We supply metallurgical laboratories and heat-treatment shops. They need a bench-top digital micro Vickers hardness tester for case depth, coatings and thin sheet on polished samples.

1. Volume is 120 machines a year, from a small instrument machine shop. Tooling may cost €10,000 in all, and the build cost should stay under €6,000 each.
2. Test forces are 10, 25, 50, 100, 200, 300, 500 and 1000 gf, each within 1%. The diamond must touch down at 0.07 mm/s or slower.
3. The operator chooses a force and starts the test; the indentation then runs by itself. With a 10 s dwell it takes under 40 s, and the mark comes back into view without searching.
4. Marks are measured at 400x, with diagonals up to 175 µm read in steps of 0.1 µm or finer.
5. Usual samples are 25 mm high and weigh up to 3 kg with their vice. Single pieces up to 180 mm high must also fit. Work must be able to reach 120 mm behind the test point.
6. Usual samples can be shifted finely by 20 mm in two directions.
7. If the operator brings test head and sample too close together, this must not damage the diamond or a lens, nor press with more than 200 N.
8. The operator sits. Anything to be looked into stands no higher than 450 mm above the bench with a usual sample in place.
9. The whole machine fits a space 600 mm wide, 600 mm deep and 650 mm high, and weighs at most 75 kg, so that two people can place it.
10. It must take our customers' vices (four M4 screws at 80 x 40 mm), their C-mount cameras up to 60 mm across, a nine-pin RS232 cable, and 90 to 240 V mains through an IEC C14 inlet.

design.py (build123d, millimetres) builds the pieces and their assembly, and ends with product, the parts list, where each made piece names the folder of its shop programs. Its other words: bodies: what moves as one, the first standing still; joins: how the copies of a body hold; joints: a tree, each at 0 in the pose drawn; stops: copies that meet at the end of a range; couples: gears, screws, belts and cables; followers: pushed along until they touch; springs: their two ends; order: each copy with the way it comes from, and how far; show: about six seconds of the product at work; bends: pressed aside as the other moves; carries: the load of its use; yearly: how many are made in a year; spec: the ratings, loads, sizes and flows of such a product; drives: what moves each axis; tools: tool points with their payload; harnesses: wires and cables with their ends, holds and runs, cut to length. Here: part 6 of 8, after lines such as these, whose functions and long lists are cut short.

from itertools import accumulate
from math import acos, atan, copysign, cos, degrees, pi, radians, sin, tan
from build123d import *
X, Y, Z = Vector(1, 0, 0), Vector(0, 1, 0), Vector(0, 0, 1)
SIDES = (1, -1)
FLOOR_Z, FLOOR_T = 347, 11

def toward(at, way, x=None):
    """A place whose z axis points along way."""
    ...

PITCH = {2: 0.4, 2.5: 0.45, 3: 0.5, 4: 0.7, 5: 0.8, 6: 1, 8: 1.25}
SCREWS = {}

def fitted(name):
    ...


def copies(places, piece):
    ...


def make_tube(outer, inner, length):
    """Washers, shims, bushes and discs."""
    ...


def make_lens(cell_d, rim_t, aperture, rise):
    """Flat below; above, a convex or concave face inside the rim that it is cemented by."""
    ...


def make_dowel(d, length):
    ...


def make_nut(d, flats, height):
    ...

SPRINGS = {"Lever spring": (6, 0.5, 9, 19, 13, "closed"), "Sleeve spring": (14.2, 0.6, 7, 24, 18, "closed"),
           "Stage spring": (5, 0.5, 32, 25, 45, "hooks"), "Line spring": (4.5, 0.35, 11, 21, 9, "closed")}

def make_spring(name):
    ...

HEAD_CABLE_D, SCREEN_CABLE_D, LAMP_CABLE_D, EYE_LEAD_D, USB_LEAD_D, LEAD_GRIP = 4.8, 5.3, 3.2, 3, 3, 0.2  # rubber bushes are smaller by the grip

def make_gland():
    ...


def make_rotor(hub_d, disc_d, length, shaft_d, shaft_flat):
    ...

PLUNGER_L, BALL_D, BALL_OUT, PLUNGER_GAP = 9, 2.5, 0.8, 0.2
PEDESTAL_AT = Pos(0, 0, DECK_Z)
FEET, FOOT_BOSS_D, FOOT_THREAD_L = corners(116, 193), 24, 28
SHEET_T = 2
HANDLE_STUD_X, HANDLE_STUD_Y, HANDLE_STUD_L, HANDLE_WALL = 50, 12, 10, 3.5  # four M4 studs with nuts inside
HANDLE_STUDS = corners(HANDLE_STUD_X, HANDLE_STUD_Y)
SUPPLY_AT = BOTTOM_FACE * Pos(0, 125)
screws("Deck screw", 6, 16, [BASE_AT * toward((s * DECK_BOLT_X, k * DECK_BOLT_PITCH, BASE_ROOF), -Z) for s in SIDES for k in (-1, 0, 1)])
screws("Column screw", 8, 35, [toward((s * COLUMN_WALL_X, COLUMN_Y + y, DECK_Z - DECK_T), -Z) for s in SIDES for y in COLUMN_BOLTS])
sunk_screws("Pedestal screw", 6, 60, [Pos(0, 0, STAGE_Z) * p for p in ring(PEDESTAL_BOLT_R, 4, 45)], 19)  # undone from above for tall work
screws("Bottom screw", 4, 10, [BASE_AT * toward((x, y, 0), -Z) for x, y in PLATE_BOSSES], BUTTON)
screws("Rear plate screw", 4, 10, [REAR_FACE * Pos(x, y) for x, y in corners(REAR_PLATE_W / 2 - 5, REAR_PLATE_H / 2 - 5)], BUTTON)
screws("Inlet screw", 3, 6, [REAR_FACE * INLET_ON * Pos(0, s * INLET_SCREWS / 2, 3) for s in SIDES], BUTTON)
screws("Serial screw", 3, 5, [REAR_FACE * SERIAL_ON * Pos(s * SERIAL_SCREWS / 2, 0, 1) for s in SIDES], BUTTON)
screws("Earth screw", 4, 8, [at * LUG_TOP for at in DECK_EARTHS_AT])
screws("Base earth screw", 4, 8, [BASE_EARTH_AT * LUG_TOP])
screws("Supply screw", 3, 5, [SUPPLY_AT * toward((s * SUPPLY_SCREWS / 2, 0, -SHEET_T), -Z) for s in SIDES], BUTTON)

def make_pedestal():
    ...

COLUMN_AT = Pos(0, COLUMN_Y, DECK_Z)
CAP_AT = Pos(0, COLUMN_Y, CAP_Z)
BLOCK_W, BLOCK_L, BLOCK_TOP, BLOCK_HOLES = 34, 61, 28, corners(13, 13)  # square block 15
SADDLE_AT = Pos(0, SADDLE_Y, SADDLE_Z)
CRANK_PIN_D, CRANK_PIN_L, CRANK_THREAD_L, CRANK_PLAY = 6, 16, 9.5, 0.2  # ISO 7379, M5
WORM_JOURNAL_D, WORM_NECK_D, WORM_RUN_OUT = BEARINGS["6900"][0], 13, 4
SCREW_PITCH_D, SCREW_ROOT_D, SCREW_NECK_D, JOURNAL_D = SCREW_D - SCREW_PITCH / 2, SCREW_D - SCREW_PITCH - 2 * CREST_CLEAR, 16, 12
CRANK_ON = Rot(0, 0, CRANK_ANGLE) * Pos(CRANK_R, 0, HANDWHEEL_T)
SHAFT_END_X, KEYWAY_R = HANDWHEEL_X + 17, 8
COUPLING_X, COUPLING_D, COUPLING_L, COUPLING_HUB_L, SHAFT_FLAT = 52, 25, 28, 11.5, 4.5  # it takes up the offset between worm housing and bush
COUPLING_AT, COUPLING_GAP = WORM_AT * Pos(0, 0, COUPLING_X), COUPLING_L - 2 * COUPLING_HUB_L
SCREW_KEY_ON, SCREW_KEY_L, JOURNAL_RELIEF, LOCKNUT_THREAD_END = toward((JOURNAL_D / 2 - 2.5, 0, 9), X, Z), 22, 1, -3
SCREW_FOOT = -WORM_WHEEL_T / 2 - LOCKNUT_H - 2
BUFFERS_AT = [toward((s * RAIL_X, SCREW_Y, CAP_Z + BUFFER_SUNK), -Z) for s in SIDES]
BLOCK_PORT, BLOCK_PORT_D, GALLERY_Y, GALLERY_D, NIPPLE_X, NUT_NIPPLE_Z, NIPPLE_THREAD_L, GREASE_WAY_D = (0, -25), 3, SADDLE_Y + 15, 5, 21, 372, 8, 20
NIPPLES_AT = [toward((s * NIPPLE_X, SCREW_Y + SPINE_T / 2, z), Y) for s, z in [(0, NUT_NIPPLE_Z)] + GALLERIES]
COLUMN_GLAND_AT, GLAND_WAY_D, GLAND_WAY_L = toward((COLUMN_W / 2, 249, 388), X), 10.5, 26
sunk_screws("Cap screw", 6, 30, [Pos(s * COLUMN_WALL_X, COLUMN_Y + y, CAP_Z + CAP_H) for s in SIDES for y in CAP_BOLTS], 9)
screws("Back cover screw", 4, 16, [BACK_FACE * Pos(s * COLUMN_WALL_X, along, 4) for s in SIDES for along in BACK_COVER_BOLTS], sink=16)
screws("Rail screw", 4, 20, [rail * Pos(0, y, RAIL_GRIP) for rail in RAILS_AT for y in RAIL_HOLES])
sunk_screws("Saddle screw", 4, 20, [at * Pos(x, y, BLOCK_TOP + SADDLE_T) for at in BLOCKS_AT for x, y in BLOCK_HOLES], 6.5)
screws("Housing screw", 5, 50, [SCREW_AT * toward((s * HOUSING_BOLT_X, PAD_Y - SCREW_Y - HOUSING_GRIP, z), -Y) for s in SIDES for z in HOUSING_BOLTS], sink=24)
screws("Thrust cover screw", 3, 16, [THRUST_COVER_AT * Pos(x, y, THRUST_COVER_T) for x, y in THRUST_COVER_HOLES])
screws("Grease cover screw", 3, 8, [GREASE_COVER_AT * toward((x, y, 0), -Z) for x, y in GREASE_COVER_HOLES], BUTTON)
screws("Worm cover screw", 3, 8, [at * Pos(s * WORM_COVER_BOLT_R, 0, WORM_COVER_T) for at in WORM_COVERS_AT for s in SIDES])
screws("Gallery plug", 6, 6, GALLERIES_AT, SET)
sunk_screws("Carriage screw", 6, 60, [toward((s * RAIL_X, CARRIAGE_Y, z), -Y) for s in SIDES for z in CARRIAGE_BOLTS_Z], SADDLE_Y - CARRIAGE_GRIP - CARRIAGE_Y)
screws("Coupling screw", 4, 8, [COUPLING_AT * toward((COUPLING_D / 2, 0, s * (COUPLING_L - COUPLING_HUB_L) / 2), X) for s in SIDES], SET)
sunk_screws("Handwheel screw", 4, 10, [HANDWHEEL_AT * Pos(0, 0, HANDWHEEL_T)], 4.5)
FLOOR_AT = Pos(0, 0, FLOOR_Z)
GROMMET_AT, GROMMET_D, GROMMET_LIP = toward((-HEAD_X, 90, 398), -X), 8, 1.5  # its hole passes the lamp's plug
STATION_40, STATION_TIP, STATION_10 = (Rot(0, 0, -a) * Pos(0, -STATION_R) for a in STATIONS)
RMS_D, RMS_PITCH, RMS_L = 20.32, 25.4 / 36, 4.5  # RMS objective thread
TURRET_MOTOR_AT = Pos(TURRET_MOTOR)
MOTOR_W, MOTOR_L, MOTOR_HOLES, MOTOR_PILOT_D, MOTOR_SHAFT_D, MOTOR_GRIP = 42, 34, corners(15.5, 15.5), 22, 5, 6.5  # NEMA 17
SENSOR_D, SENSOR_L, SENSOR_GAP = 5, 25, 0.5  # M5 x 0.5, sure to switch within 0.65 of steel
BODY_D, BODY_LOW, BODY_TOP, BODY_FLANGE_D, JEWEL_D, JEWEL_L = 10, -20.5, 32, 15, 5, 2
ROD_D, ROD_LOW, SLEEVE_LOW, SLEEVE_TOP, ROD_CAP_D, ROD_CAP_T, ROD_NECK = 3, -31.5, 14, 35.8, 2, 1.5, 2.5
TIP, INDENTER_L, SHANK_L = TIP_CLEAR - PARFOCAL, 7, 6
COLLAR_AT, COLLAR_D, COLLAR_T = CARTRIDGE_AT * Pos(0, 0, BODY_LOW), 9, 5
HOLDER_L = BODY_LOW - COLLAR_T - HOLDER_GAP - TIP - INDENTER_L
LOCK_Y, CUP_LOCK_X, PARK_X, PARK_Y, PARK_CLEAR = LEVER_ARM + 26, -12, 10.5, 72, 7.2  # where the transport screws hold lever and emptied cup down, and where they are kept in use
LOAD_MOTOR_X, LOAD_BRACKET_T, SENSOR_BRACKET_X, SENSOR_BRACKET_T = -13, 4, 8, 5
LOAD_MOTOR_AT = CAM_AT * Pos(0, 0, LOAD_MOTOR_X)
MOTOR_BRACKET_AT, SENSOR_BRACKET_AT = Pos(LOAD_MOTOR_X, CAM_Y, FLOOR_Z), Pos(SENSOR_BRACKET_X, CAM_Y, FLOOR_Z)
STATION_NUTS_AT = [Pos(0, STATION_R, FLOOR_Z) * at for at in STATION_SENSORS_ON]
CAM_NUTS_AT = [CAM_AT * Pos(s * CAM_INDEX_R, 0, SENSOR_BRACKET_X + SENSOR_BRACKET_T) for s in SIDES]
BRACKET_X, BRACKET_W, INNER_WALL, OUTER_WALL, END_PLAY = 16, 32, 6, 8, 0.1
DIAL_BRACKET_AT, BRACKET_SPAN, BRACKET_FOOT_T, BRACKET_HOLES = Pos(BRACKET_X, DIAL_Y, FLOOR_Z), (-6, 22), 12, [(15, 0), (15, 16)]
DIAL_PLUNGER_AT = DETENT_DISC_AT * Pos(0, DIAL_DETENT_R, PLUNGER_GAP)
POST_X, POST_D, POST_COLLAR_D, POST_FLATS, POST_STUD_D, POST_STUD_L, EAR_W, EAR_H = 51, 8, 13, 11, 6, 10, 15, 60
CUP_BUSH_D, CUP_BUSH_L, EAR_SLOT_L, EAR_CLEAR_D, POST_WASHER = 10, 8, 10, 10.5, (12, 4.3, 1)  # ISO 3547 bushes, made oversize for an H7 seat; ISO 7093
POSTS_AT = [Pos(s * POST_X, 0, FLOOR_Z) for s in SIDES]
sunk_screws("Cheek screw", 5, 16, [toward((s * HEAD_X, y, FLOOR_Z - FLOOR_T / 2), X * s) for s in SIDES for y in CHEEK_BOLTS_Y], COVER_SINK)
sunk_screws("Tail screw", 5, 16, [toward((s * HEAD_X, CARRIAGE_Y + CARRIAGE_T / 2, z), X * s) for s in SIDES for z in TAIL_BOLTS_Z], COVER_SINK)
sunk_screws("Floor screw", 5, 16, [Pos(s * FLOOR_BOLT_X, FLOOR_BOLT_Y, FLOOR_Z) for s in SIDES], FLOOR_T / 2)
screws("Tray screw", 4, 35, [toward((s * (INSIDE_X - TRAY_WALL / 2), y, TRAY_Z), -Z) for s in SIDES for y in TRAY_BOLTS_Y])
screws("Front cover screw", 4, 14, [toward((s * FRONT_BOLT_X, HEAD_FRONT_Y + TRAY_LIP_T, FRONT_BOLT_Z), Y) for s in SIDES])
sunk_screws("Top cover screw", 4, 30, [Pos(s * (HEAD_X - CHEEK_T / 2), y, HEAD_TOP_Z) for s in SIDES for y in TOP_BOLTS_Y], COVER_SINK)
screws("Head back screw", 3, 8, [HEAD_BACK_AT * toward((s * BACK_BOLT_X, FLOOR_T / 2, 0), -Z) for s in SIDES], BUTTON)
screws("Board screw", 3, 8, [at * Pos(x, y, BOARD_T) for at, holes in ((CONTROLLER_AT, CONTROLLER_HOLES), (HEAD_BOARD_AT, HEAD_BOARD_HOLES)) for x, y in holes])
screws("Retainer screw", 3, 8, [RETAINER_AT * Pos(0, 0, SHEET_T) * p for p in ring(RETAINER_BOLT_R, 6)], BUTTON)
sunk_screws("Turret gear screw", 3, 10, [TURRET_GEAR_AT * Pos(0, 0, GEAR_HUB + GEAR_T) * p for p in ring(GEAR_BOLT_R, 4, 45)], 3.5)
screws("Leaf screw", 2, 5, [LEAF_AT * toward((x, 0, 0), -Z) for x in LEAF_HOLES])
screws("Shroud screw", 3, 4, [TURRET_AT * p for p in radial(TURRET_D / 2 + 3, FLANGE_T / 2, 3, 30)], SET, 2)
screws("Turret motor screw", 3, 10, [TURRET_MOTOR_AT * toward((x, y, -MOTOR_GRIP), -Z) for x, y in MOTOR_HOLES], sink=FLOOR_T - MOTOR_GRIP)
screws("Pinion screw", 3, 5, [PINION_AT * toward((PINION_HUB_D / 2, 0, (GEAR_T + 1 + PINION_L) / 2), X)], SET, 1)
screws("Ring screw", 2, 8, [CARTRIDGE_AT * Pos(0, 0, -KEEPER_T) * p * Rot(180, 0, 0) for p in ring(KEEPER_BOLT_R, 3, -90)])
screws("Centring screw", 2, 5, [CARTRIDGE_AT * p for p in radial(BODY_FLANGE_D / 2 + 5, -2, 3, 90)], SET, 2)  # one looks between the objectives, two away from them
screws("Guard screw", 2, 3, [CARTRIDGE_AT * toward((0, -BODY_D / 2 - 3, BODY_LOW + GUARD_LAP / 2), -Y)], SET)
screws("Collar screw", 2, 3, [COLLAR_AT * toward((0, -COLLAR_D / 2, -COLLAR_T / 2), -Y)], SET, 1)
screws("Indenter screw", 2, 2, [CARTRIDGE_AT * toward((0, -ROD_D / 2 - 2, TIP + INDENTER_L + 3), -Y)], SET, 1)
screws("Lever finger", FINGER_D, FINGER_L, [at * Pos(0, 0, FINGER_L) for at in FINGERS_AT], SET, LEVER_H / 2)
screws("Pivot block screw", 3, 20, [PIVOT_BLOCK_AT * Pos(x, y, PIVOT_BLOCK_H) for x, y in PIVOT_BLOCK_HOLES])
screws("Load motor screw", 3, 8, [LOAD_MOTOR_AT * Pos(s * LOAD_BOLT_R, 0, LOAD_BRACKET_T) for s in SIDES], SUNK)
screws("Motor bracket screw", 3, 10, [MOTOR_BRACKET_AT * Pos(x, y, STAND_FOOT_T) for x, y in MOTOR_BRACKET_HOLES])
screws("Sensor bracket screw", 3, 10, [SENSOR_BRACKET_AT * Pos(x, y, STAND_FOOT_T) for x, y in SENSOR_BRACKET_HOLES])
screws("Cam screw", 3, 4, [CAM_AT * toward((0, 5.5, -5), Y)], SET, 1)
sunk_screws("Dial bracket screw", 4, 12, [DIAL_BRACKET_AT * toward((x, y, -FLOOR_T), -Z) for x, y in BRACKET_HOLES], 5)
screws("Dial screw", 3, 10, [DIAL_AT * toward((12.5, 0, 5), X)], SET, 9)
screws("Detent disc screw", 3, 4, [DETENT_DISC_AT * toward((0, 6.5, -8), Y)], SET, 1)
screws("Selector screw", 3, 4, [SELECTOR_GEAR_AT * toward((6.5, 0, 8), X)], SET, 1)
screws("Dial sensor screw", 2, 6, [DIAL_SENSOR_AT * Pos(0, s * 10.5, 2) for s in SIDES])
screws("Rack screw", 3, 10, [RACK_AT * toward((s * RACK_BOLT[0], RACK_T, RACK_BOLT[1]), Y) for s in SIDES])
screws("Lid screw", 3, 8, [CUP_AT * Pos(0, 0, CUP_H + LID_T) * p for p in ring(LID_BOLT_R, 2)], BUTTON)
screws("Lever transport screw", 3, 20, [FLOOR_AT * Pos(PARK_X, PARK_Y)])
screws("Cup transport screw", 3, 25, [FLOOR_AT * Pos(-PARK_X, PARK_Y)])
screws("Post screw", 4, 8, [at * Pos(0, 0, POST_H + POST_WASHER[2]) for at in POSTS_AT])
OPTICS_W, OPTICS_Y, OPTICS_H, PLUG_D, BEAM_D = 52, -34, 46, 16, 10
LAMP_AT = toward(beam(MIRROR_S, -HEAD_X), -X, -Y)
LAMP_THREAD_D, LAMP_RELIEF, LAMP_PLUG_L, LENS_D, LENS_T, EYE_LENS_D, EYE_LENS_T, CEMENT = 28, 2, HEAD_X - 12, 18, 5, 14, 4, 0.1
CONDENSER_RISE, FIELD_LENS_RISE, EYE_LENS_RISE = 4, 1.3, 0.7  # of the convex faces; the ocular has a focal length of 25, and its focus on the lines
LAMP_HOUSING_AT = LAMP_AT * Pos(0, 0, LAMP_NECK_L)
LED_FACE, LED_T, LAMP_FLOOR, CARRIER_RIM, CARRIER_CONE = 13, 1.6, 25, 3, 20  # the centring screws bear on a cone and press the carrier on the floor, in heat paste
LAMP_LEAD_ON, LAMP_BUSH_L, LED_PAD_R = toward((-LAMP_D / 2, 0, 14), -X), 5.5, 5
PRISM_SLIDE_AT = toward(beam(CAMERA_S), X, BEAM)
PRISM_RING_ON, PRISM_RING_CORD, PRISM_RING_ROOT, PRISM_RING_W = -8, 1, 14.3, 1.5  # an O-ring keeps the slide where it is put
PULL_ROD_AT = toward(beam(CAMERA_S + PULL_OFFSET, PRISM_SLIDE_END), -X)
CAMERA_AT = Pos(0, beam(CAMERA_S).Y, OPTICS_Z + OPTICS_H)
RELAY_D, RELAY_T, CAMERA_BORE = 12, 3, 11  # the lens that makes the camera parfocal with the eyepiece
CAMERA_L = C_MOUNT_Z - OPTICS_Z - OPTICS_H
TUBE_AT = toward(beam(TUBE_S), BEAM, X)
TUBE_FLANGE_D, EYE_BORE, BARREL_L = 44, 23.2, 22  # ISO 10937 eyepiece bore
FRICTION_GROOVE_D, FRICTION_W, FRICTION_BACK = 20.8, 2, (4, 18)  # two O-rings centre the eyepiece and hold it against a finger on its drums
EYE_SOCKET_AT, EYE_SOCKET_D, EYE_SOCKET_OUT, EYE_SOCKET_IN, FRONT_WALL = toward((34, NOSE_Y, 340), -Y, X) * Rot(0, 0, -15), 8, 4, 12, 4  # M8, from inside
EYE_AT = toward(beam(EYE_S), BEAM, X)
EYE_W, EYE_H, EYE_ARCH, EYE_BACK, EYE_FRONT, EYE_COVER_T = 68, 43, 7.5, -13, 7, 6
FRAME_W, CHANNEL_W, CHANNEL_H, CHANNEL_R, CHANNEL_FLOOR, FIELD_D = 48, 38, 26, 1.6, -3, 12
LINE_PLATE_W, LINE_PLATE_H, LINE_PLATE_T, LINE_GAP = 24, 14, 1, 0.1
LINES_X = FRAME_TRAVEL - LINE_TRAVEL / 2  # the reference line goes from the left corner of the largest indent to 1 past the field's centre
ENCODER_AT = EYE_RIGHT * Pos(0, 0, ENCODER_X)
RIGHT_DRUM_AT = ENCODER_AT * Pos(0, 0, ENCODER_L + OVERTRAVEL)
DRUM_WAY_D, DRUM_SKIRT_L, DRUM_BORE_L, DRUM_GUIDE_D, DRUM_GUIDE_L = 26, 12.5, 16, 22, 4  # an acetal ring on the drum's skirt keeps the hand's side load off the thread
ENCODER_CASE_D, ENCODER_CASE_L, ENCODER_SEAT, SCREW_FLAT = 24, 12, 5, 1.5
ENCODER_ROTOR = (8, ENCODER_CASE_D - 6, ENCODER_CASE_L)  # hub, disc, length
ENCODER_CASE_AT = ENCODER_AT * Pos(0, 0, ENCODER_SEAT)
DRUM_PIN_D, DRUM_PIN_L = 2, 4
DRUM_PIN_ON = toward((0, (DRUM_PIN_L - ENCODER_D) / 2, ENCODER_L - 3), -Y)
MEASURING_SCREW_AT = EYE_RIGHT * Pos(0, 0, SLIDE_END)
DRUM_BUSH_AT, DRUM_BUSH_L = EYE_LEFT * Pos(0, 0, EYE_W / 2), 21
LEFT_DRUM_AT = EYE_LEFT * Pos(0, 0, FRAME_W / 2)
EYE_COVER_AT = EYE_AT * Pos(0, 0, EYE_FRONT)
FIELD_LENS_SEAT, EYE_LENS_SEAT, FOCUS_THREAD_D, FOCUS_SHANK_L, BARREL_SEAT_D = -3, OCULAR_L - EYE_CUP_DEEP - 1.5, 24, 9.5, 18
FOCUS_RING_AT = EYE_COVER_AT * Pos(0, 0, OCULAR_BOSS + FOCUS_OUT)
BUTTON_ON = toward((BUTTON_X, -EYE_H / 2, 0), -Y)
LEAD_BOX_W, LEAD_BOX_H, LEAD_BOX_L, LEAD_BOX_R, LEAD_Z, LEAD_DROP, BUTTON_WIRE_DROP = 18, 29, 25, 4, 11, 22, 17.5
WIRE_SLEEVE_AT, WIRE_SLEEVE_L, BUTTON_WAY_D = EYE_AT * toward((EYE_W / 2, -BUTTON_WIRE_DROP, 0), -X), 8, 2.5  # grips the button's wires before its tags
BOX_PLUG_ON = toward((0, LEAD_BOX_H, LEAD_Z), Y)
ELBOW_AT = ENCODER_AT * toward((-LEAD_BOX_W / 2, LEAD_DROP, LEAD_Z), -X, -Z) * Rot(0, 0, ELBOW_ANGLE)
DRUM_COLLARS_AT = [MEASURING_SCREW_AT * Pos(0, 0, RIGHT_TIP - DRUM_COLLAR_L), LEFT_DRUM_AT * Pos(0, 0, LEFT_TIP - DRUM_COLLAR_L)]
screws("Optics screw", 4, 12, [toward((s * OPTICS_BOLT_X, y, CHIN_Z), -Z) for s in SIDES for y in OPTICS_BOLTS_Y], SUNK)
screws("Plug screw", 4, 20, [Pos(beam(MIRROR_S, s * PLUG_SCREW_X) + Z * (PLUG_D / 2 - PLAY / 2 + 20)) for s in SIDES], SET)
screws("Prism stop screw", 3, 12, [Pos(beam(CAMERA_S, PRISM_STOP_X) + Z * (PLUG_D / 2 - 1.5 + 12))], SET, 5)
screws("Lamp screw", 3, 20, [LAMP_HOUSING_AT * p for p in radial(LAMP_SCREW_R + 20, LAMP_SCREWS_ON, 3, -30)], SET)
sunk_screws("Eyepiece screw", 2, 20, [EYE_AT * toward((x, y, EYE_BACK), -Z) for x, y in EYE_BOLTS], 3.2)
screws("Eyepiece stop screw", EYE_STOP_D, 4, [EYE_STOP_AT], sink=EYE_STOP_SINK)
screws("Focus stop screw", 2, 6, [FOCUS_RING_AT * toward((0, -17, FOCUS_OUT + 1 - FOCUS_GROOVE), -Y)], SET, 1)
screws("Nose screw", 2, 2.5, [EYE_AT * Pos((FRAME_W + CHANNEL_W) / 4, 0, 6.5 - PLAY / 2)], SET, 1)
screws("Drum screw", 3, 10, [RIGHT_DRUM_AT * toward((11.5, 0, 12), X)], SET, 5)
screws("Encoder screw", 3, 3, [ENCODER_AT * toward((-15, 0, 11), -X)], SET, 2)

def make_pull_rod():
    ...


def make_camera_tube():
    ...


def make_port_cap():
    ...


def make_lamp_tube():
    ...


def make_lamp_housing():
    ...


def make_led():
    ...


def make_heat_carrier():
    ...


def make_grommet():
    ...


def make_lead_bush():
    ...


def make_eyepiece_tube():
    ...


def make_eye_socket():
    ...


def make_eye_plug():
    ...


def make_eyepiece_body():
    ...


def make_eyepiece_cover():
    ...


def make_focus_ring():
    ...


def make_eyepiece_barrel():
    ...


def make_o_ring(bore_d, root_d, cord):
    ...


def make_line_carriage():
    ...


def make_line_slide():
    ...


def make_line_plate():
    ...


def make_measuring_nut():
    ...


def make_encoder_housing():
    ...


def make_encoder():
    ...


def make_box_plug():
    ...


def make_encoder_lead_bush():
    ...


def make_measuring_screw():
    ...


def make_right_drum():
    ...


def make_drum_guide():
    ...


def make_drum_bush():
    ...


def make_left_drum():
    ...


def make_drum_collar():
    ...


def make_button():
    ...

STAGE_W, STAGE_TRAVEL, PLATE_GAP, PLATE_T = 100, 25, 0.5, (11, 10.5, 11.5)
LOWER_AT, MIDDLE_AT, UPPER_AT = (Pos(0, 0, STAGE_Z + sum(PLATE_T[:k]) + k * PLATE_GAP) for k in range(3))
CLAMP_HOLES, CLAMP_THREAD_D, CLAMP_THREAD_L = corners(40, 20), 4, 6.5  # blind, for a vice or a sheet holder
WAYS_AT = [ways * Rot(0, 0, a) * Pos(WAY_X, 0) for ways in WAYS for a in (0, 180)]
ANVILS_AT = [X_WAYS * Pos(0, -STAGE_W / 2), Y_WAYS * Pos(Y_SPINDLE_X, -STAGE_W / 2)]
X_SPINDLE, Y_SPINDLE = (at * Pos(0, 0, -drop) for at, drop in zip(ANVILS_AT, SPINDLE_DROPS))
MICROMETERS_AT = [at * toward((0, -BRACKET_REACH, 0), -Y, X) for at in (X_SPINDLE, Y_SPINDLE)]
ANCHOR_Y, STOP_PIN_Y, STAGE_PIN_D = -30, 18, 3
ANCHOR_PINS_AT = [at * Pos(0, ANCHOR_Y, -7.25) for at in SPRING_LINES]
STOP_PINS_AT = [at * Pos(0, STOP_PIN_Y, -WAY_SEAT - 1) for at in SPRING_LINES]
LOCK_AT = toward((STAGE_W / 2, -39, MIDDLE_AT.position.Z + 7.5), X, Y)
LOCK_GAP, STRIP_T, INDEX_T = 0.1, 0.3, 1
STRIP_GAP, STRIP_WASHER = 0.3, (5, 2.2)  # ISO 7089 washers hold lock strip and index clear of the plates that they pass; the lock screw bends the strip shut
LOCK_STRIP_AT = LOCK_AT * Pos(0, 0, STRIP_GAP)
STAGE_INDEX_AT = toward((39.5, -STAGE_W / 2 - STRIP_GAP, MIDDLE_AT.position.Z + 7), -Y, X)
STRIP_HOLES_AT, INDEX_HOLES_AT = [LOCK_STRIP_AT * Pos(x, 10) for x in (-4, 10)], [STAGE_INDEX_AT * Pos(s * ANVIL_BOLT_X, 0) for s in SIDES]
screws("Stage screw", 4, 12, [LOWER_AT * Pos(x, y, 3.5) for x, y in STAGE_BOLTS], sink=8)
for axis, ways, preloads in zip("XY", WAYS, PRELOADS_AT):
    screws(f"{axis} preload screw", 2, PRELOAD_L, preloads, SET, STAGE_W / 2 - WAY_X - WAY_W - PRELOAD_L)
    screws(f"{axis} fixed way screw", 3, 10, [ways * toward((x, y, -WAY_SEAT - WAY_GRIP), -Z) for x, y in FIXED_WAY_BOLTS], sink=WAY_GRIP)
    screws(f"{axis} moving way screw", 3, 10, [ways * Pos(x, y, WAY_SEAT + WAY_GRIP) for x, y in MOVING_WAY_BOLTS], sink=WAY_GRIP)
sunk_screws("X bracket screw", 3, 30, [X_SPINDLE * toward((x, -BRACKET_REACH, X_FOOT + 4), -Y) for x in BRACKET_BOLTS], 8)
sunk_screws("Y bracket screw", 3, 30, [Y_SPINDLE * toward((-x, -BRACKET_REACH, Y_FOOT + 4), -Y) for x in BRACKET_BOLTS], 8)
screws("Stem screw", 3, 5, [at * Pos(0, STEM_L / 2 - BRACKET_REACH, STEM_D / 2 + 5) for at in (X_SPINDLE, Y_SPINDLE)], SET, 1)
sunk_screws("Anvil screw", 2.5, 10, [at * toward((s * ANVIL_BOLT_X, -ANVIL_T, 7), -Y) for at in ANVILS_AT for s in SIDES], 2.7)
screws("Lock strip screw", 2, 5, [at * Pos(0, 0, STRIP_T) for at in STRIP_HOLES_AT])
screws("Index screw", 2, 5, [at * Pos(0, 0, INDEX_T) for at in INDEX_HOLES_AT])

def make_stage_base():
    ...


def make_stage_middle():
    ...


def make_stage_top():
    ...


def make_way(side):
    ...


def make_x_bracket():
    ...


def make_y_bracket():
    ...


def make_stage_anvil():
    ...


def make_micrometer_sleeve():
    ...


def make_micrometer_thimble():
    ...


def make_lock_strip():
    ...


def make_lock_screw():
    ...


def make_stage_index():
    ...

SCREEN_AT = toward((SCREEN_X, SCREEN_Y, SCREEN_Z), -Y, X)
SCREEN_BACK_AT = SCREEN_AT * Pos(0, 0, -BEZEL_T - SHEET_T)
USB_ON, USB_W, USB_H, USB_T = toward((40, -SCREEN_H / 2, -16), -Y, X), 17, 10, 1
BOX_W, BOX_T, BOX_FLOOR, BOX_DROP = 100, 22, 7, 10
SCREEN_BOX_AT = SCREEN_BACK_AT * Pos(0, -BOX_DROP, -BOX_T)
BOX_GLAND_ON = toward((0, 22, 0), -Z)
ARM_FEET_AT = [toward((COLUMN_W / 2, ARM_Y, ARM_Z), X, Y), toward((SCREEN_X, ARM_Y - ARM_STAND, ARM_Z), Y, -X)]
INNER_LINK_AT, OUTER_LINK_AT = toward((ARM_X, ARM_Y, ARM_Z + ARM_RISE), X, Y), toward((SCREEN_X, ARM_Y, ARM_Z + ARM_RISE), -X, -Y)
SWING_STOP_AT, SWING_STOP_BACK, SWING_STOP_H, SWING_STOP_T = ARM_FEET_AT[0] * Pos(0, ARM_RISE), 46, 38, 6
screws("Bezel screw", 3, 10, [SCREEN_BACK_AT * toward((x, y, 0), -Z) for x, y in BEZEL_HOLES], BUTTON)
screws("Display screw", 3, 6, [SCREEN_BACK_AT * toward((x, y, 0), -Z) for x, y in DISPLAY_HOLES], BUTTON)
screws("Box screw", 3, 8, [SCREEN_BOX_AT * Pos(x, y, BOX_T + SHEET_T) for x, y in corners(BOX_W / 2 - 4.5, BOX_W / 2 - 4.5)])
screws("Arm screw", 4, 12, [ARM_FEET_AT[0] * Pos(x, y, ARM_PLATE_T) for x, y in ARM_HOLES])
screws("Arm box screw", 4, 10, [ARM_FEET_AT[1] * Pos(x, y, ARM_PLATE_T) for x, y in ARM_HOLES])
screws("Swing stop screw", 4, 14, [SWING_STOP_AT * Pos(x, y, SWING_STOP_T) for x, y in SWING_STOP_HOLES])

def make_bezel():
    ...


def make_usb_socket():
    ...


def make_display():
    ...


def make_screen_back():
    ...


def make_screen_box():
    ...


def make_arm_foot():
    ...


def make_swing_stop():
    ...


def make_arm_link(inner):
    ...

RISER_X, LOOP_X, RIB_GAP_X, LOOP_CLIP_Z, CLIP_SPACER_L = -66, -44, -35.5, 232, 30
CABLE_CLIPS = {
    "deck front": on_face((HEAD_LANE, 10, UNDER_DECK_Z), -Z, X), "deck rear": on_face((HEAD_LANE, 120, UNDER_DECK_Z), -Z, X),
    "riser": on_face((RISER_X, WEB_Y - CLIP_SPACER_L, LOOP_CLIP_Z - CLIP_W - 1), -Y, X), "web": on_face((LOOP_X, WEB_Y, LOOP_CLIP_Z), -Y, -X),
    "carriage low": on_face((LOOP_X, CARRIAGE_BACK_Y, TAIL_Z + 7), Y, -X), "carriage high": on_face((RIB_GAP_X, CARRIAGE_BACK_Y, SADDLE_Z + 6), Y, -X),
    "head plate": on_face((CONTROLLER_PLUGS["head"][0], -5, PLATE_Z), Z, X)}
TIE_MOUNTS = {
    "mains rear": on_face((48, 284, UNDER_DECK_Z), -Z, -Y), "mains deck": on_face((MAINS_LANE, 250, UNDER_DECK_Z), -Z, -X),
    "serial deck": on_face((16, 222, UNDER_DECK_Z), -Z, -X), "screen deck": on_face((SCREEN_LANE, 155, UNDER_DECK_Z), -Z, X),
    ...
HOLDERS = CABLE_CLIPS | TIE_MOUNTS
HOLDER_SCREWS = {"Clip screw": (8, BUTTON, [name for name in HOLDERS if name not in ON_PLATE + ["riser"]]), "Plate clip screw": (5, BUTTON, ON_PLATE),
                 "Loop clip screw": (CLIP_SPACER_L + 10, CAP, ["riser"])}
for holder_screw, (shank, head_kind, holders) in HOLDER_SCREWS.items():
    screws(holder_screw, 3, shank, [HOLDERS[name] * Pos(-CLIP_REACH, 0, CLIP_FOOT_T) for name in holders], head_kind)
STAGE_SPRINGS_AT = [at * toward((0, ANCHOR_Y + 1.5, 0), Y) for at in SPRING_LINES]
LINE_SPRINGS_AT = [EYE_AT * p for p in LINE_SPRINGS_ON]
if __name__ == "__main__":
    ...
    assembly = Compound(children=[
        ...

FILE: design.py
        PRISM_SLIDE_AT * Pos(0, 0, PRISM_RING_ON) * make_o_ring(PLUG_D, PRISM_RING_ROOT, PRISM_RING_CORD),  # Slide ring-1
        PULL_ROD_AT * make_pull_rod(),  # Pull rod-1
        *fitted("Prism stop screw"),  # Prism stop screw
        CAMERA_AT * make_camera_tube(),  # Camera tube-1
        CAMERA_AT * make_lens(RELAY_D, RELAY_T, BEAM_D, -0.12),  # Relay lens-1
        CAMERA_AT * Pos(0, 0, CAMERA_L) * make_port_cap(),  # Port cap-1
        LAMP_AT * make_lamp_tube(),  # Lamp tube-1
        LAMP_HOUSING_AT * toward((0, 0, LAMP_RELIEF + LENS_T), -Z) * make_lens(LENS_D, LENS_T, FIELD_D - 0.5, CONDENSER_RISE),  # Condenser-1
        LAMP_HOUSING_AT * make_lamp_housing(),  # Lamp housing-1
        LAMP_HOUSING_AT * Pos(0, 0, LED_FACE) * make_led(),  # LED-1
        LAMP_HOUSING_AT * make_heat_carrier(),  # Heat carrier-1
        *fitted("Lamp screw"),  # Lamp screw
        LAMP_HOUSING_AT * LAMP_LEAD_ON * make_lead_bush(),  # Lamp lead bush-1
        GROMMET_AT * make_grommet(),  # Grommet-1
        TUBE_AT * make_eyepiece_tube(),  # Eyepiece tube-1
        *fitted("Eyepiece stop screw"),  # Eyepiece stop screw
        EYE_SOCKET_AT * make_eye_socket(),  # Eyepiece socket-1
        EYE_SOCKET_AT * make_nut(EYE_SOCKET_D, 10, 2),  # Socket nut-1
        EYE_SOCKET_AT * make_eye_plug(),  # Eyepiece plug-1
        EYE_AT * make_eyepiece_body(),  # Eyepiece body-1
        EYE_AT * Pos(0, 0, EYE_BACK) * make_eyepiece_barrel(),  # Eyepiece barrel-1
        *copies([EYE_AT * Pos(0, 0, EYE_BACK - back) for back in FRICTION_BACK], make_o_ring(EYE_BORE, FRICTION_GROOVE_D, 1.5)),  # Friction ring
        EYE_COVER_AT * make_eyepiece_cover(),  # Eyepiece cover-1
        *fitted("Eyepiece screw"),  # Eyepiece screw
        FOCUS_RING_AT * make_focus_ring(),  # Focus ring-1
        *fitted("Focus stop screw"),  # Focus stop screw
        FOCUS_RING_AT * Pos(0, 0, FIELD_LENS_SEAT - LENS_T) * make_lens(LENS_D, LENS_T, EYE_LENS_D - 1, FIELD_LENS_RISE),  # Field lens-1
        FOCUS_RING_AT * toward((0, 0, EYE_LENS_SEAT), -Z) * make_lens(EYE_LENS_D, EYE_LENS_T, EYE_LENS_D - 1, EYE_LENS_RISE),  # Eye lens-1
        EYE_AT * make_line_carriage(),  # Line carriage-1
        EYE_AT * make_line_slide(),  # Line slide-1
        *copies([EYE_AT * Pos(LINES_X, 0, CHANNEL_FLOOR - s * (LINE_PLATE_T / 2 + LINE_GAP)) for s in SIDES], make_line_plate()),  # Line plate
        *copies(LINE_SPRINGS_AT, make_spring("Line spring")),  # Line spring
        ENCODER_AT * make_encoder_housing(),  # Encoder housing-1
        ENCODER_AT * make_measuring_nut(),  # Measuring nut-1
        *fitted("Nose screw"),  # Nose screw
        ENCODER_CASE_AT * make_encoder(),  # Encoder-1
        ENCODER_CASE_AT * make_rotor(*ENCODER_ROTOR, 4, SCREW_FLAT),  # Encoder rotor-1
        ENCODER_AT * DRUM_PIN_ON * make_dowel(DRUM_PIN_D, DRUM_PIN_L),  # Drum index pin-1
        *fitted("Encoder screw"),  # Encoder screw
        ENCODER_AT * BOX_PLUG_ON * make_box_plug(),  # Box plug-1
        ENCODER_AT * Pos(0, BUTTON_WIRE_DROP) * make_tube(3.2, 2, 6),  # Button lead bush-1
        WIRE_SLEEVE_AT * make_tube(BUTTON_WAY_D + LEAD_GRIP, 1.4, WIRE_SLEEVE_L),  # Button wire sleeve-1
        ELBOW_AT * make_encoder_lead_bush(),  # Encoder lead bush-1
        MEASURING_SCREW_AT * make_measuring_screw(),  # Measuring screw-1
        RIGHT_DRUM_AT * make_right_drum(),  # Right drum-1
        RIGHT_DRUM_AT * Pos(0, 0, -DRUM_SKIRT_L) * make_drum_guide(),  # Drum guide-1
        *fitted("Drum screw"),  # Drum screw
        DRUM_BUSH_AT * make_drum_bush(),  # Drum bush-1
        LEFT_DRUM_AT * make_left_drum(),  # Left drum-1
        *copies(DRUM_COLLARS_AT, make_drum_collar()),  # Drum collar
        EYE_AT * BUTTON_ON * make_button(),  # Entry button-1

        PEDESTAL_AT * make_pedestal(),  # Pedestal-1
        *fitted("Pedestal screw"),  # Pedestal screw
        LOWER_AT * make_stage_base(),  # Stage base-1
        *fitted("Stage screw"),  # Stage screw
        MIDDLE_AT * make_stage_middle(),  # Stage middle-1
        UPPER_AT * make_stage_top(),  # Stage top-1
        *copies(WAYS_AT, make_way(1)),  # Fixed way
        *copies(WAYS_AT, make_way(-1)),  # Moving way
        *fitted("X fixed way screw"),  # X fixed way screw
        *fitted("X moving way screw"),  # X moving way screw
        *fitted("Y fixed way screw"),  # Y fixed way screw
        *fitted("Y moving way screw"),  # Y moving way screw
        *fitted("X preload screw"),  # X preload screw
        *fitted("Y preload screw"),  # Y preload screw
        *copies(ANCHOR_PINS_AT, make_dowel(STAGE_PIN_D, 10)),  # Anchor pin
        *copies(STOP_PINS_AT, make_dowel(STAGE_PIN_D, 12)),  # Stop pin
        *copies(STAGE_SPRINGS_AT, make_spring("Stage spring")),  # Stage spring
        X_SPINDLE * make_x_bracket(),  # X bracket-1
        *fitted("X bracket screw"),  # X bracket screw
        Y_SPINDLE * make_y_bracket(),  # Y bracket-1
        *fitted("Y bracket screw"),  # Y bracket screw
        *copies(MICROMETERS_AT, make_micrometer_sleeve()),  # Micrometer sleeve
        *copies(MICROMETERS_AT, make_micrometer_thimble()),  # Micrometer thimble
        *fitted("Stem screw"),  # Stem screw
        *copies(ANVILS_AT, make_stage_anvil()),  # Stage anvil
        *fitted("Anvil screw"),  # Anvil screw
        *copies([at * Pos(0, 0, -STRIP_GAP) for at in STRIP_HOLES_AT + INDEX_HOLES_AT], make_tube(*STRIP_WASHER, STRIP_GAP)),  # Strip washer
        LOCK_STRIP_AT * make_lock_strip(),  # Lock strip-1
        *fitted("Lock strip screw"),  # Lock strip screw
        LOCK_STRIP_AT * Pos(0, 0, STRIP_T + LOCK_GAP) * make_lock_screw(),  # Lock screw-1
        STAGE_INDEX_AT * make_stage_index(),  # Stage index-1
        *fitted("Index screw"),  # Index screw

        *copies(ARM_FEET_AT, make_arm_foot()),  # Arm foot
        INNER_LINK_AT * make_arm_link(True),  # Inner arm link-1
        OUTER_LINK_AT * make_arm_link(False),  # Outer arm link-1
        *fitted("Arm screw"),  # Arm screw
        SWING_STOP_AT * make_swing_stop(),  # Swing stop-1
        *fitted("Swing stop screw"),  # Swing stop screw
        *fitted("Arm box screw"),  # Arm box screw
        SCREEN_AT * make_bezel(),  # Bezel-1
        SCREEN_AT * make_display(),  # Display-1
        SCREEN_AT * USB_ON * make_usb_socket(),  # USB socket-1
        SCREEN_BACK_AT * make_screen_back(),  # Screen back-1
        SCREEN_BOX_AT * make_screen_box(),  # Screen box-1
        *fitted("Bezel screw"),  # Bezel screw
        *fitted("Display screw"),  # Display screw
        *fitted("Box screw"),  # Box screw
        *copies([COLUMN_GLAND_AT, SCREEN_BOX_AT * BOX_GLAND_ON], make_gland()),  # Gland
        COLUMN_GLAND_AT * Pos(0, 0, 1 - GLAND_WAY_L) * make_tube(GLAND_WAY_D + 0.2, 6, 10),  # Column grommet-1
    ])


# ---------------------------------------------------------------- the product
def each(name, first=1, last=None):
    """The copies of a piece: a whole set of screws, or those from first to last."""
    return [f"{name}-{k}" for k in range(first, (last or (len(SCREWS[name][4]) if name in SCREWS else first)) + 1)]


def named(*names):
    return [copy for name in names for copy in (name if isinstance(name, list) else [name] if name[-2] == "-" else each(name))]


def xyz(at, x=0, y=0, z=0):
    return list((at * Pos(x, y, z)).position)


def way(at, v=Z):
    return list((at * Pos(v)).position - at.position)


def put(names, side=None, travel=60, **how):
    step = {"put": named(*names) if isinstance(names, tuple) else named(names), **how}
    return step if side is None else {**step, "from": list(side), "travel": travel}


def fasten(*names, only=slice(None)):
    """The steps that drive sets of screws home, each screw along its own axis."""
    found = {}
    for name in names:
        kind, d, length, sink, places = SCREWS[name]
        for copy, place in list(zip(each(name), places))[only]:
            found.setdefault((name, *(round(v, 4) for v in way(place))), put([], way(place), length + sink + 2))["put"].append(copy)
    return list(found.values())


def group(name, side, travel, *built, lowered=0, **how):
    way_in = {"path": [[0, 0, lowered], list(side * travel)]} if lowered else {"from": list(side), "travel": travel}
    return [{"group": name, "steps": list(built)}, {"put": ["@" + name], **way_in, **how}]


def holder(name):
    """The copies of a clip or tie mount and of its screw."""
    sets = {"Cable clip": list(CABLE_CLIPS), "Tie mount": list(TIE_MOUNTS)} | {screw: names for screw, (length, kind, names) in HOLDER_SCREWS.items()}
    return [f"{piece}-{names.index(name) + 1}" for piece, names in sets.items() if name in names]


def fix(*names):
    """The steps that screw clips and tie mounts to one face."""
    return [put(list(alike), way(HOLDERS[names[0]]), travel) for alike, travel in zip(zip(*map(holder, names)), (10, CLIP_SPACER_L + 12))]


def thread(male, d, pitch, z0, z1, at=Location()):
    return {"male": male, "d": d, "pitch": pitch, "from": xyz(at, z=z0), "to": xyz(at, z=z1)}


def outside(*sizes):
    return thread(True, *sizes)


def inside(*sizes):
    return thread(False, *sizes)


def tapped_for(name, at, grip):
    kind, d, length, sink, places = SCREWS[name]
    return [inside(d, PITCH[d], -grip, -length - 1, at.inverse() * p) for p in places]


LIGHT, GREY, CHARCOAL, ANODISED, BLACKENED = "#e8e8ea paint", "#4b4949 paint", "#2b2b31 paint", "black anodised", "blackened steel"
ALU, CAST_ALU, SHEET, FREE_STEEL, BRASS = "aluminium 6061-T6", "aluminium A356", "steel DC01", "free-cutting steel 11SMnPb30", "brass C360"

MADE = [
    (CAST_ALU, LIGHT, "Base", "Column"),
    (CAST_ALU, GREY, "Back cover"),
    ("mild steel S235", CHARCOAL, "Deck"),
    (ALU, LIGHT, "Right cheek", "Left cheek"),
    (ALU, GREY, "Column cap", "Front cover", "Top cover"),
    (ALU, "aluminium", "Worm housing", "Thrust cover", "Saddle", "Heat carrier"),
    (ALU, ANODISED, "Handwheel", "Carriage", "Floor plate", "Turret tray", "Shroud", "Nose guard", "Lens guard 40x", "Lens guard 10x", "Pivot block", "Motor bracket",
     "Sensor bracket", "Weight cup", "Cup lid", "Dial bracket", "Force dial", "Optics block", "Mirror holder", "Camera tube", "Port cap", "Lamp tube", "Lamp housing",
     "Eyepiece tube", "Eyepiece body", "Eyepiece cover", "Focus ring", "Line slide", "Encoder housing", "Right drum", "X bracket", "Y bracket", "Screen box", "Swing stop"),
    (SHEET, "zinc steel", "Bottom plate", "Grease cover", "Worm cover", "Bearing retainer"),
    (SHEET, "black paint", "Rear plate", "Head back", "Screen back"),
    (SHEET, BLACKENED, "Stage index"),
    ("spring steel", BLACKENED, "Lock strip"),
    ("steel C45", BLACKENED, "Pedestal", "Stage base", "Stage middle", "Stage top", "Stage anvil", "Lever", "Rack"),
    ("alloy steel 42CrMo4", BLACKENED, "Turret", "Detent disc"),
    ("alloy steel 42CrMo4", "steel", "Lead screw", "Worm shaft", "Cam"),
    (FREE_STEEL, BLACKENED, "Turret gear", "Cartridge ring", "Rack shaft", "Dial shaft", "Pull rod", "Left drum", "Handwheel shaft"),
    ("stainless steel 420", "stainless steel", "Indenter rod"),
    ("stainless steel 303", "stainless steel", "Rod cap", "Indenter holder", "Weight shaft", "Cup post", "Measuring screw",
     *(WEIGHTS := ["Weight 25 g", "Weight 50 g", "Weight 100 g small", "Weight 100 g large", "Weight 200 g", "Weight 500 g"])),
    ("phosphor bronze", "bronze", "Worm wheel", "Lift nut", "Shaft bush", "Measuring nut"),
    (BRASS, "black paint", "Drum bush"),
    (BRASS, "brass", "Turret pinion", "Cartridge body", "Rod collar", "Weight seat", "Selector gear", "Prism slide", "Eyepiece barrel", "Line carriage", "Drum collar"),
    ("acetal (POM)", "black plastic", "Crank handle", "Lifting sleeve", "Drum guide"),
    ("ABS", "#1f1d22 plastic", "Bezel"),
    ("FR4", "green plastic", "Controller board", "Head board"),
    ("spring steel", "steel", *SPRINGS, "Detent leaf"),
]
GLASS = ("clear", "glass")
BOUGHT = {  # name: catalogue name, finish, material, grams
    "Handle": ("recessed carrying handle 110 x 52, four moulded-in steel studs M4", "#2c2c31 plastic", "PA6", 50),
    "Strip washer": ("ISO7089 M2",), "Handle washer": ("ISO7089 M4",), "Handle nut": ("ISO4032 M4",),
    "Foot": ("levelling foot M8 x 30, pad 22", "zinc steel", "steel", 24), "Foot nut": ("ISO4035 M8",),
    "Printer": ("snap-in panel printer, 58 mm paper, 5 V 1.5 A, sockets JST XH and PH", "black plastic", "ABS", 150),
    "Beeper": ("snap-in panel buzzer, 16 mm, 5 V 30 mA, flying leads", "black plastic", "ABS", 4),
    "Mains switch": ("SWITCH rocker",),
    "Fuse holder": ("panel fuse holder 250 V with fuse 5 x 20 T2A, tabs 4.8", "black plastic", "bakelite", 8),
    "Fuse nut": ("panel nut M12 x 1, 14 across flats", "black plastic", "PA6", 1),
    "Mains inlet": ("IEC C14 mains inlet 250 V 10 A, tabs 4.8", "black plastic", "PA6", 12),
    "Inlet boot": ("insulating boot 20 x 27 x 27", "black rubber", "rubber", 3), "Fuse boot": ("insulating boot 10.5 x 32", "black rubber", "rubber", 1),
    "Switch boot": ("insulating boot 19 x 13 x 19", "black rubber", "rubber", 1),
    "Serial socket": ("DE-9 panel socket, RS232, solder cups", "zinc steel", "steel", 7),
    "Power supply": ("enclosed power supply 90-240 V AC to 24 V 2.2 A 50 W", "aluminium", "aluminium", 230),
    "Standoff": ("STANDOFF M3x10",), "Earth stud": ("STUD M4x12",), "Earth nut": ("ISO4032 M4",),
    "Earth lug": ("crimp ring terminal M4", "brass", "brass", 1), "Earth washer": ("toothed lock washer DIN 6798 A 4.3", "zinc steel", "steel", 0.14),
    "Column dowel": ("ISO2338 6x20",), "Cover dowel": ("ISO2338 3x10",), "Guide pin": ("ISO2338 1x6",), "Pivot pin": ("ground shaft 4 h6 x 20", "steel", "steel", 2),
    "Nut pin": ("ISO2338 5x50",), "Roller pin": ("ISO2338 3x10",), "Cross pin": ("ISO2338 2x12",), "Anchor pin": ("ISO2338 3x10",), "Dial stop pin": ("ISO2338 4x12",),
    "Stop pin": ("hardened dowel pin ISO 8734, 3 x 12", "steel", "steel", 0.7),
    "Rail": ("linear guide 15: rail 240 with two square blocks, top grease ports", "steel", "steel", 360),
    "Rail block": ("linear guide 15: rail 240 with two square blocks, top grease ports", "steel", "steel", 180),
    "Deck grommet": ("rubber grommet 16 x 20 x 18", "black rubber", "rubber", 3), "Cable clip": ("P-clip for a 4.8 mm cable, M3", "black plastic", "PA6", 0.4),
    "Tie mount": ("screw-on cable tie mount, M3", "white plastic", "PA6", 0.4),
    "Clip spacer": ("spacer sleeve 3.2 x 5 x 30", "zinc steel", "steel", 2.7), "Grease nipple": ("grease nipple DIN 71412 A M6", "zinc steel", "steel", 2.5),
    "Buffer": ("rubber buffer 8 x 8 with M3 stud", "black rubber", "rubber", 1),
    "Thrust bearing inner": ("angular contact ball bearing 7001", "steel", "steel", 7),
    "Thrust bearing outer": ("angular contact ball bearing 7001", "steel", "steel", 15),
    "Top bearing inner": ("BEARING 6001",), "Top bearing outer": ("BEARING 6001",),
    "Worm bearing inner": ("BEARING 6900",), "Worm bearing outer": ("BEARING 6900",),
    "Pivot bearing inner": ("BEARING 684",), "Pivot bearing outer": ("BEARING 684",),
    "Roller inner": ("BEARING 623",), "Roller outer": ("BEARING 623",),
    "Turret bearing inner": ("preloaded crossed roller bearing 60 x 76 x 8, starting torque under 0.1 N m", "steel", "steel", 35),
    "Turret bearing outer": ("preloaded crossed roller bearing 60 x 76 x 8, starting torque under 0.1 N m", "steel", "steel", 55),
    "Coupling": ("Oldham coupling 25 x 28, bores 10", "aluminium", "aluminium", 28), "Shaft clip": ("DIN6799 8",),
    "Crank pin": ("shoulder screw ISO 7379 6 x 16, M5", BLACKENED, "steel", 7),
    "Column grommet": ("rubber grommet 6 x 10.5 x 10", "black rubber", "rubber", 0.7),
    "Wheel key": ("parallel key DIN 6885 A 4 x 4 x 22", "steel", "steel", 2.6),
    "Handwheel key": ("parallel key DIN 6885 A 3 x 3 x 8", "steel", "steel", 0.5),
    "Locknut": ("ISO4035 M12x1",), "Gland": ("GLAND M12",), "Friction ring": ("ORING 20x1.5",),
    "Sensor nut": ("ISO4035 M5x0.5",), "Slide ring": ("ORING 14x1",), "Seat clip": ("DIN6799 3.2",),
    "Lamp lead bush": ("rubber grommet 3 x 5 x 4.5", "black rubber", "rubber", 0.1), "Button lead bush": ("rubber cable bush 2 x 3 x 6", "black rubber", "rubber", 0.03),
    "Encoder lead bush": ("strain-relief elbow for a 3 mm cable, hole 4.5", "black rubber", "rubber", 0.2),
    "Button wire sleeve": ("rubber cable sleeve 1.4 x 2.5 x 8", "black rubber", "rubber", 0.04),
    "Lower bellows": ("flat way bellows 154 wide, 8 folds, adhesive end strips", "black rubber", "rubber CR", 37),
    "Upper bellows": ("flat way bellows 154 wide, 10 folds, adhesive end strips", "black rubber", "rubber CR", 45),
    "Turret motor": ("NEMA 17 stepper motor 24 V 0.4 A 0.26 N m", BLACKENED, "steel", 215),
    "Turret motor shaft": ("NEMA 17 stepper motor 24 V 0.4 A 0.26 N m", "steel", "steel", 8),
    "Load motor": ("geared stepper motor 25 mm 1:100, 24 V 0.25 A 0.3 N m", BLACKENED, "steel", 90),
    "Load motor shaft": ("geared stepper motor 25 mm 1:100, 24 V 0.25 A 0.3 N m", "steel", "steel", 3),
    "Plunger": ("spring ball plunger M4 x 9, 8 to 14 N", "steel", "steel", 0.6),
    "Plunger ball": ("spring ball plunger M4 x 9, 8 to 14 N", "steel", "steel", 0.06),
    "Detent ball": ("BALL 4",),
    "Proximity sensor": ("inductive proximity sensor M5 x 0.5, range 0.8, 24 V, flying leads", "stainless steel", "stainless steel", 4),
    "Objective 40x": ("microscope objective 40x, RMS, parfocal 45, tube length 185", "chrome", "brass", 70),
    "Objective 40x lenses": ("microscope objective 40x, RMS, parfocal 45, tube length 185", *GLASS, 5),
    "Objective 10x": ("microscope objective 10x, RMS, parfocal 45, tube length 185", "chrome", "brass", 52),
    "Objective 10x lenses": ("microscope objective 10x, RMS, parfocal 45, tube length 185", *GLASS, 3),
    "Turret prism": ("deflecting prism 10 mm, 75 degrees", *GLASS, 3), "Camera prism": ("mirror prism 10 mm", *GLASS, 1),
    "Half mirror": ("beam splitter plate 15 x 1", *GLASS, 0.5), "Condenser": ("plano-convex condenser lens 18, focal length 12", *GLASS, 3),
    "Field lens": ("plano-convex field lens 18, focal length 33", *GLASS, 3), "Eye lens": ("plano-convex eye lens 14, focal length 59", *GLASS, 1.5),
    "Relay lens": ("plano-concave lens 12 x 3, focal length -200", *GLASS, 0.8),
    "Line plate": ("reticle 24 x 14 x 1 with one etched line", *GLASS, 0.5),
    "Jewel bush": ("sapphire ring jewel 3 x 5 x 2", "#a02030 plastic", "ceramic", 0.1),
    "Indenter": ("Vickers diamond indenter 136 degrees, 3 mm shank", "steel", "steel", 0.8),
    "Pivot shim": ("shim ring 4 x 5.6 x 0.5", "steel", "steel", 0.05), "Roller shim": ("shim ring 3 x 5 x 0.5", "steel", "steel", 0.05),
    "Guide bush": ("PTFE-lined bush 4 x 6 x 4", "bronze", "bronze", 0.4), "Cup bush": ("PTFE-lined bush 8 x 10 x 8", "bronze", "bronze", 1.7),
    "Post washer": ("large washer ISO 7093 M4", "zinc steel", "steel", 0.8), "Lock spacer": ("spacer sleeve 3.2 x 5 x 6", "zinc steel", "steel", 0.5),
    "Dial sensor": ("hollow-shaft Hall angle sensor, D bore 6, 5 V", "black plastic", "PA6", 2.7),
    "Dial sensor rotor": ("hollow-shaft Hall angle sensor, D bore 6, 5 V", "black plastic", "PA6", 0.3),
    "LED": ("white LED 3 W 700 mA on a 14 mm metal-core board", "aluminium", "aluminium", 0.9),
    "Grommet": ("split rubber strain-relief grommet 3 x 8 x 12", "black rubber", "rubber", 1),
    "Eyepiece socket": ("M8 panel socket, 6 poles, rear mounting, flying leads", BLACKENED, "brass", 5), "Socket nut": ("panel nut M8 x 0.5, 10 across flats", BLACKENED, "brass", 0.6),
    "Eyepiece plug": ("M8 angled plug, 6 poles, moulded on its lead", "black plastic", "TPU", 3),
    "Encoder": ("hollow-shaft encoder 24 x 12, D bore 4, 200 counts, 5 V", "black plastic", "PA6", 9),
    "Encoder rotor": ("hollow-shaft encoder 24 x 12, D bore 4, 200 counts, 5 V", "black plastic", "PA6", 1), "Drum index pin": ("ISO2338 2x4",),
    "Box plug": ("blanking plug M10 x 0.75", "black plastic", "PA6", 0.4),
    "Entry button": ("flat push button 14 x 4.5, stem 7 x 2.5, solder tags, 24 V 0.1 A", "black plastic", "PA6", 1),
    "Fixed way": ("crossed roller slide way, size 2 x 90", "steel", "steel", 24),
    "Moving way": ("crossed roller slide way, size 2 x 90", "steel", "steel", 24),
    "Micrometer sleeve": ("micrometer head 0-25 x 0.01, stem 10", "stainless steel", "steel", 35),
    "Micrometer thimble": ("micrometer head 0-25 x 0.01, stem 10", "stainless steel", "steel", 55),
    "Lock screw": ("knurled thumb screw M3 x 6", "steel", "steel", 2),
    **{name: ("friction-hinge monitor arm, two swivels and a tilt, 3 N m", "black paint", "aluminium", grams)
       for name, grams in (("Arm foot", 80), ("Inner arm link", 90), ("Outer arm link", 65))},
    "USB socket": ("snap-in USB-A panel socket with lead, 5 V 0.5 A", "black plastic", "PA6", 4),
    "Display": ("10 inch colour touch display module, 24 V 6 W", "#9cc0da plastic", "glass", 480),
}
THREADS = {
    "Base": [inside(8, 1.25, 0, FOOT_THREAD_L, Pos(x, y)) for x, y in FEET],
    "Foot": [outside(8, 1.25, 6, 36)], "Handle": [outside(4, PITCH[4], 0, -HANDLE_STUD_L, Pos(x, y)) for x, y in HANDLE_STUDS],
    "Fuse holder": [outside(12, 1, 0, -10)], "Fuse nut": [inside(12, 1, 0, 3)],
    "Power supply": tapped_for("Supply screw", SUPPLY_AT, SHEET_T),
    "Rail block": [inside(4, 0.7, BLOCK_TOP, BLOCK_TOP - 6, Pos(x, y)) for x, y in BLOCK_HOLES],
    "Buffer": [outside(3, 0.5, 0, -5)],
    "Column": [inside(12, 1.5, 0, -11, COLUMN_AT.inverse() * COLUMN_GLAND_AT)], "Screen box": [inside(12, 1.5, 0, -BOX_FLOOR, BOX_GLAND_ON)],
    "Column cap": [inside(3, 0.5, 0, -6, CAP_AT.inverse() * at) for at in BUFFERS_AT],
    "Lead screw": [outside(JOURNAL_D, 1, SCREW_FOOT, LOCKNUT_THREAD_END)], "Handwheel shaft": [inside(4, 0.7, SHAFT_END_X, SHAFT_END_X - 7.55)],
    "Coupling": [inside(4, PITCH[4], 0, (WORM_JOURNAL_D - COUPLING_D) / 2, COUPLING_AT.inverse() * at) for at in SCREWS["Coupling screw"][4]],
    "Saddle": [inside(6, 1, 0, -NIPPLE_THREAD_L, SADDLE_AT.inverse() * at) for at in NIPPLES_AT], "Grease nipple": [outside(6, 1, 0, -5.5)],
    "Stage middle": [inside(3, 0.5, 0, -6.5, MIDDLE_AT.inverse() * LOCK_AT)],
    "Stage top": [inside(CLAMP_THREAD_D, PITCH[CLAMP_THREAD_D], 0, -CLAMP_THREAD_L, Pos(x, y, PLATE_T[2])) for x, y in CLAMP_HOLES],
    "Handwheel": [inside(5, PITCH[5], 0, -CRANK_THREAD_L - 1.5, CRANK_ON)], "Crank pin": [outside(5, PITCH[5], 0, -CRANK_THREAD_L)],
    "Turret motor": tapped_for("Turret motor screw", TURRET_MOTOR_AT, MOTOR_GRIP),
    "Load motor": tapped_for("Load motor screw", LOAD_MOTOR_AT, LOAD_BRACKET_T),
    "Plunger": [outside(4, 0.7, 0, PLUNGER_L)], "Proximity sensor": [outside(SENSOR_D, 0.5, 0, SENSOR_L)],
    "Turret": [inside(RMS_D, RMS_PITCH, 0, RMS_L + 1.5, at) for at in (STATION_40, STATION_10)],
    "Objective 40x": [outside(RMS_D, RMS_PITCH, 0, RMS_L)], "Objective 10x": [outside(RMS_D, RMS_PITCH, 0, RMS_L)],
    "Indenter rod": [outside(ROD_D, 0.5, ROD_LOW, BODY_LOW - 1), outside(ROD_CAP_D, 0.4, SLEEVE_TOP - ROD_NECK + 1, SLEEVE_TOP + ROD_CAP_T)],
    "Rod cap": [inside(ROD_CAP_D, 0.4, -ROD_NECK, ROD_CAP_T)], "Rod collar": [inside(ROD_D, 0.5, -COLLAR_T, 0)],
    "Indenter holder": [inside(ROD_D, 0.5, HOLDER_L, SHANK_L)],
    "Cup post": [outside(POST_STUD_D, PITCH[POST_STUD_D], -1.5, -POST_STUD_L), *tapped_for("Post screw", POSTS_AT[0], POST_WASHER[2])[:1]],
    "Floor plate": [inside(POST_STUD_D, PITCH[POST_STUD_D], 0, -FLOOR_T, Pos(s * POST_X, 0)) for s in SIDES]
    + [inside(SENSOR_D, 0.5, 0, -FLOOR_T, FLOOR_AT.inverse() * at) for at in STATION_NUTS_AT]
    + [inside(3, 0.5, 0, -FLOOR_T, at) for at in (Pos(0, LOCK_Y), Pos(CUP_LOCK_X, 0))],
    "Dial bracket": [inside(4, 0.7, 0, OUTER_WALL, DIAL_BRACKET_AT.inverse() * DIAL_PLUNGER_AT * Pos(0, 0, END_PLAY - PLUNGER_GAP))],
    "Sensor bracket": [inside(SENSOR_D, 0.5, 0, -SENSOR_BRACKET_T, SENSOR_BRACKET_AT.inverse() * at) for at in CAM_NUTS_AT],
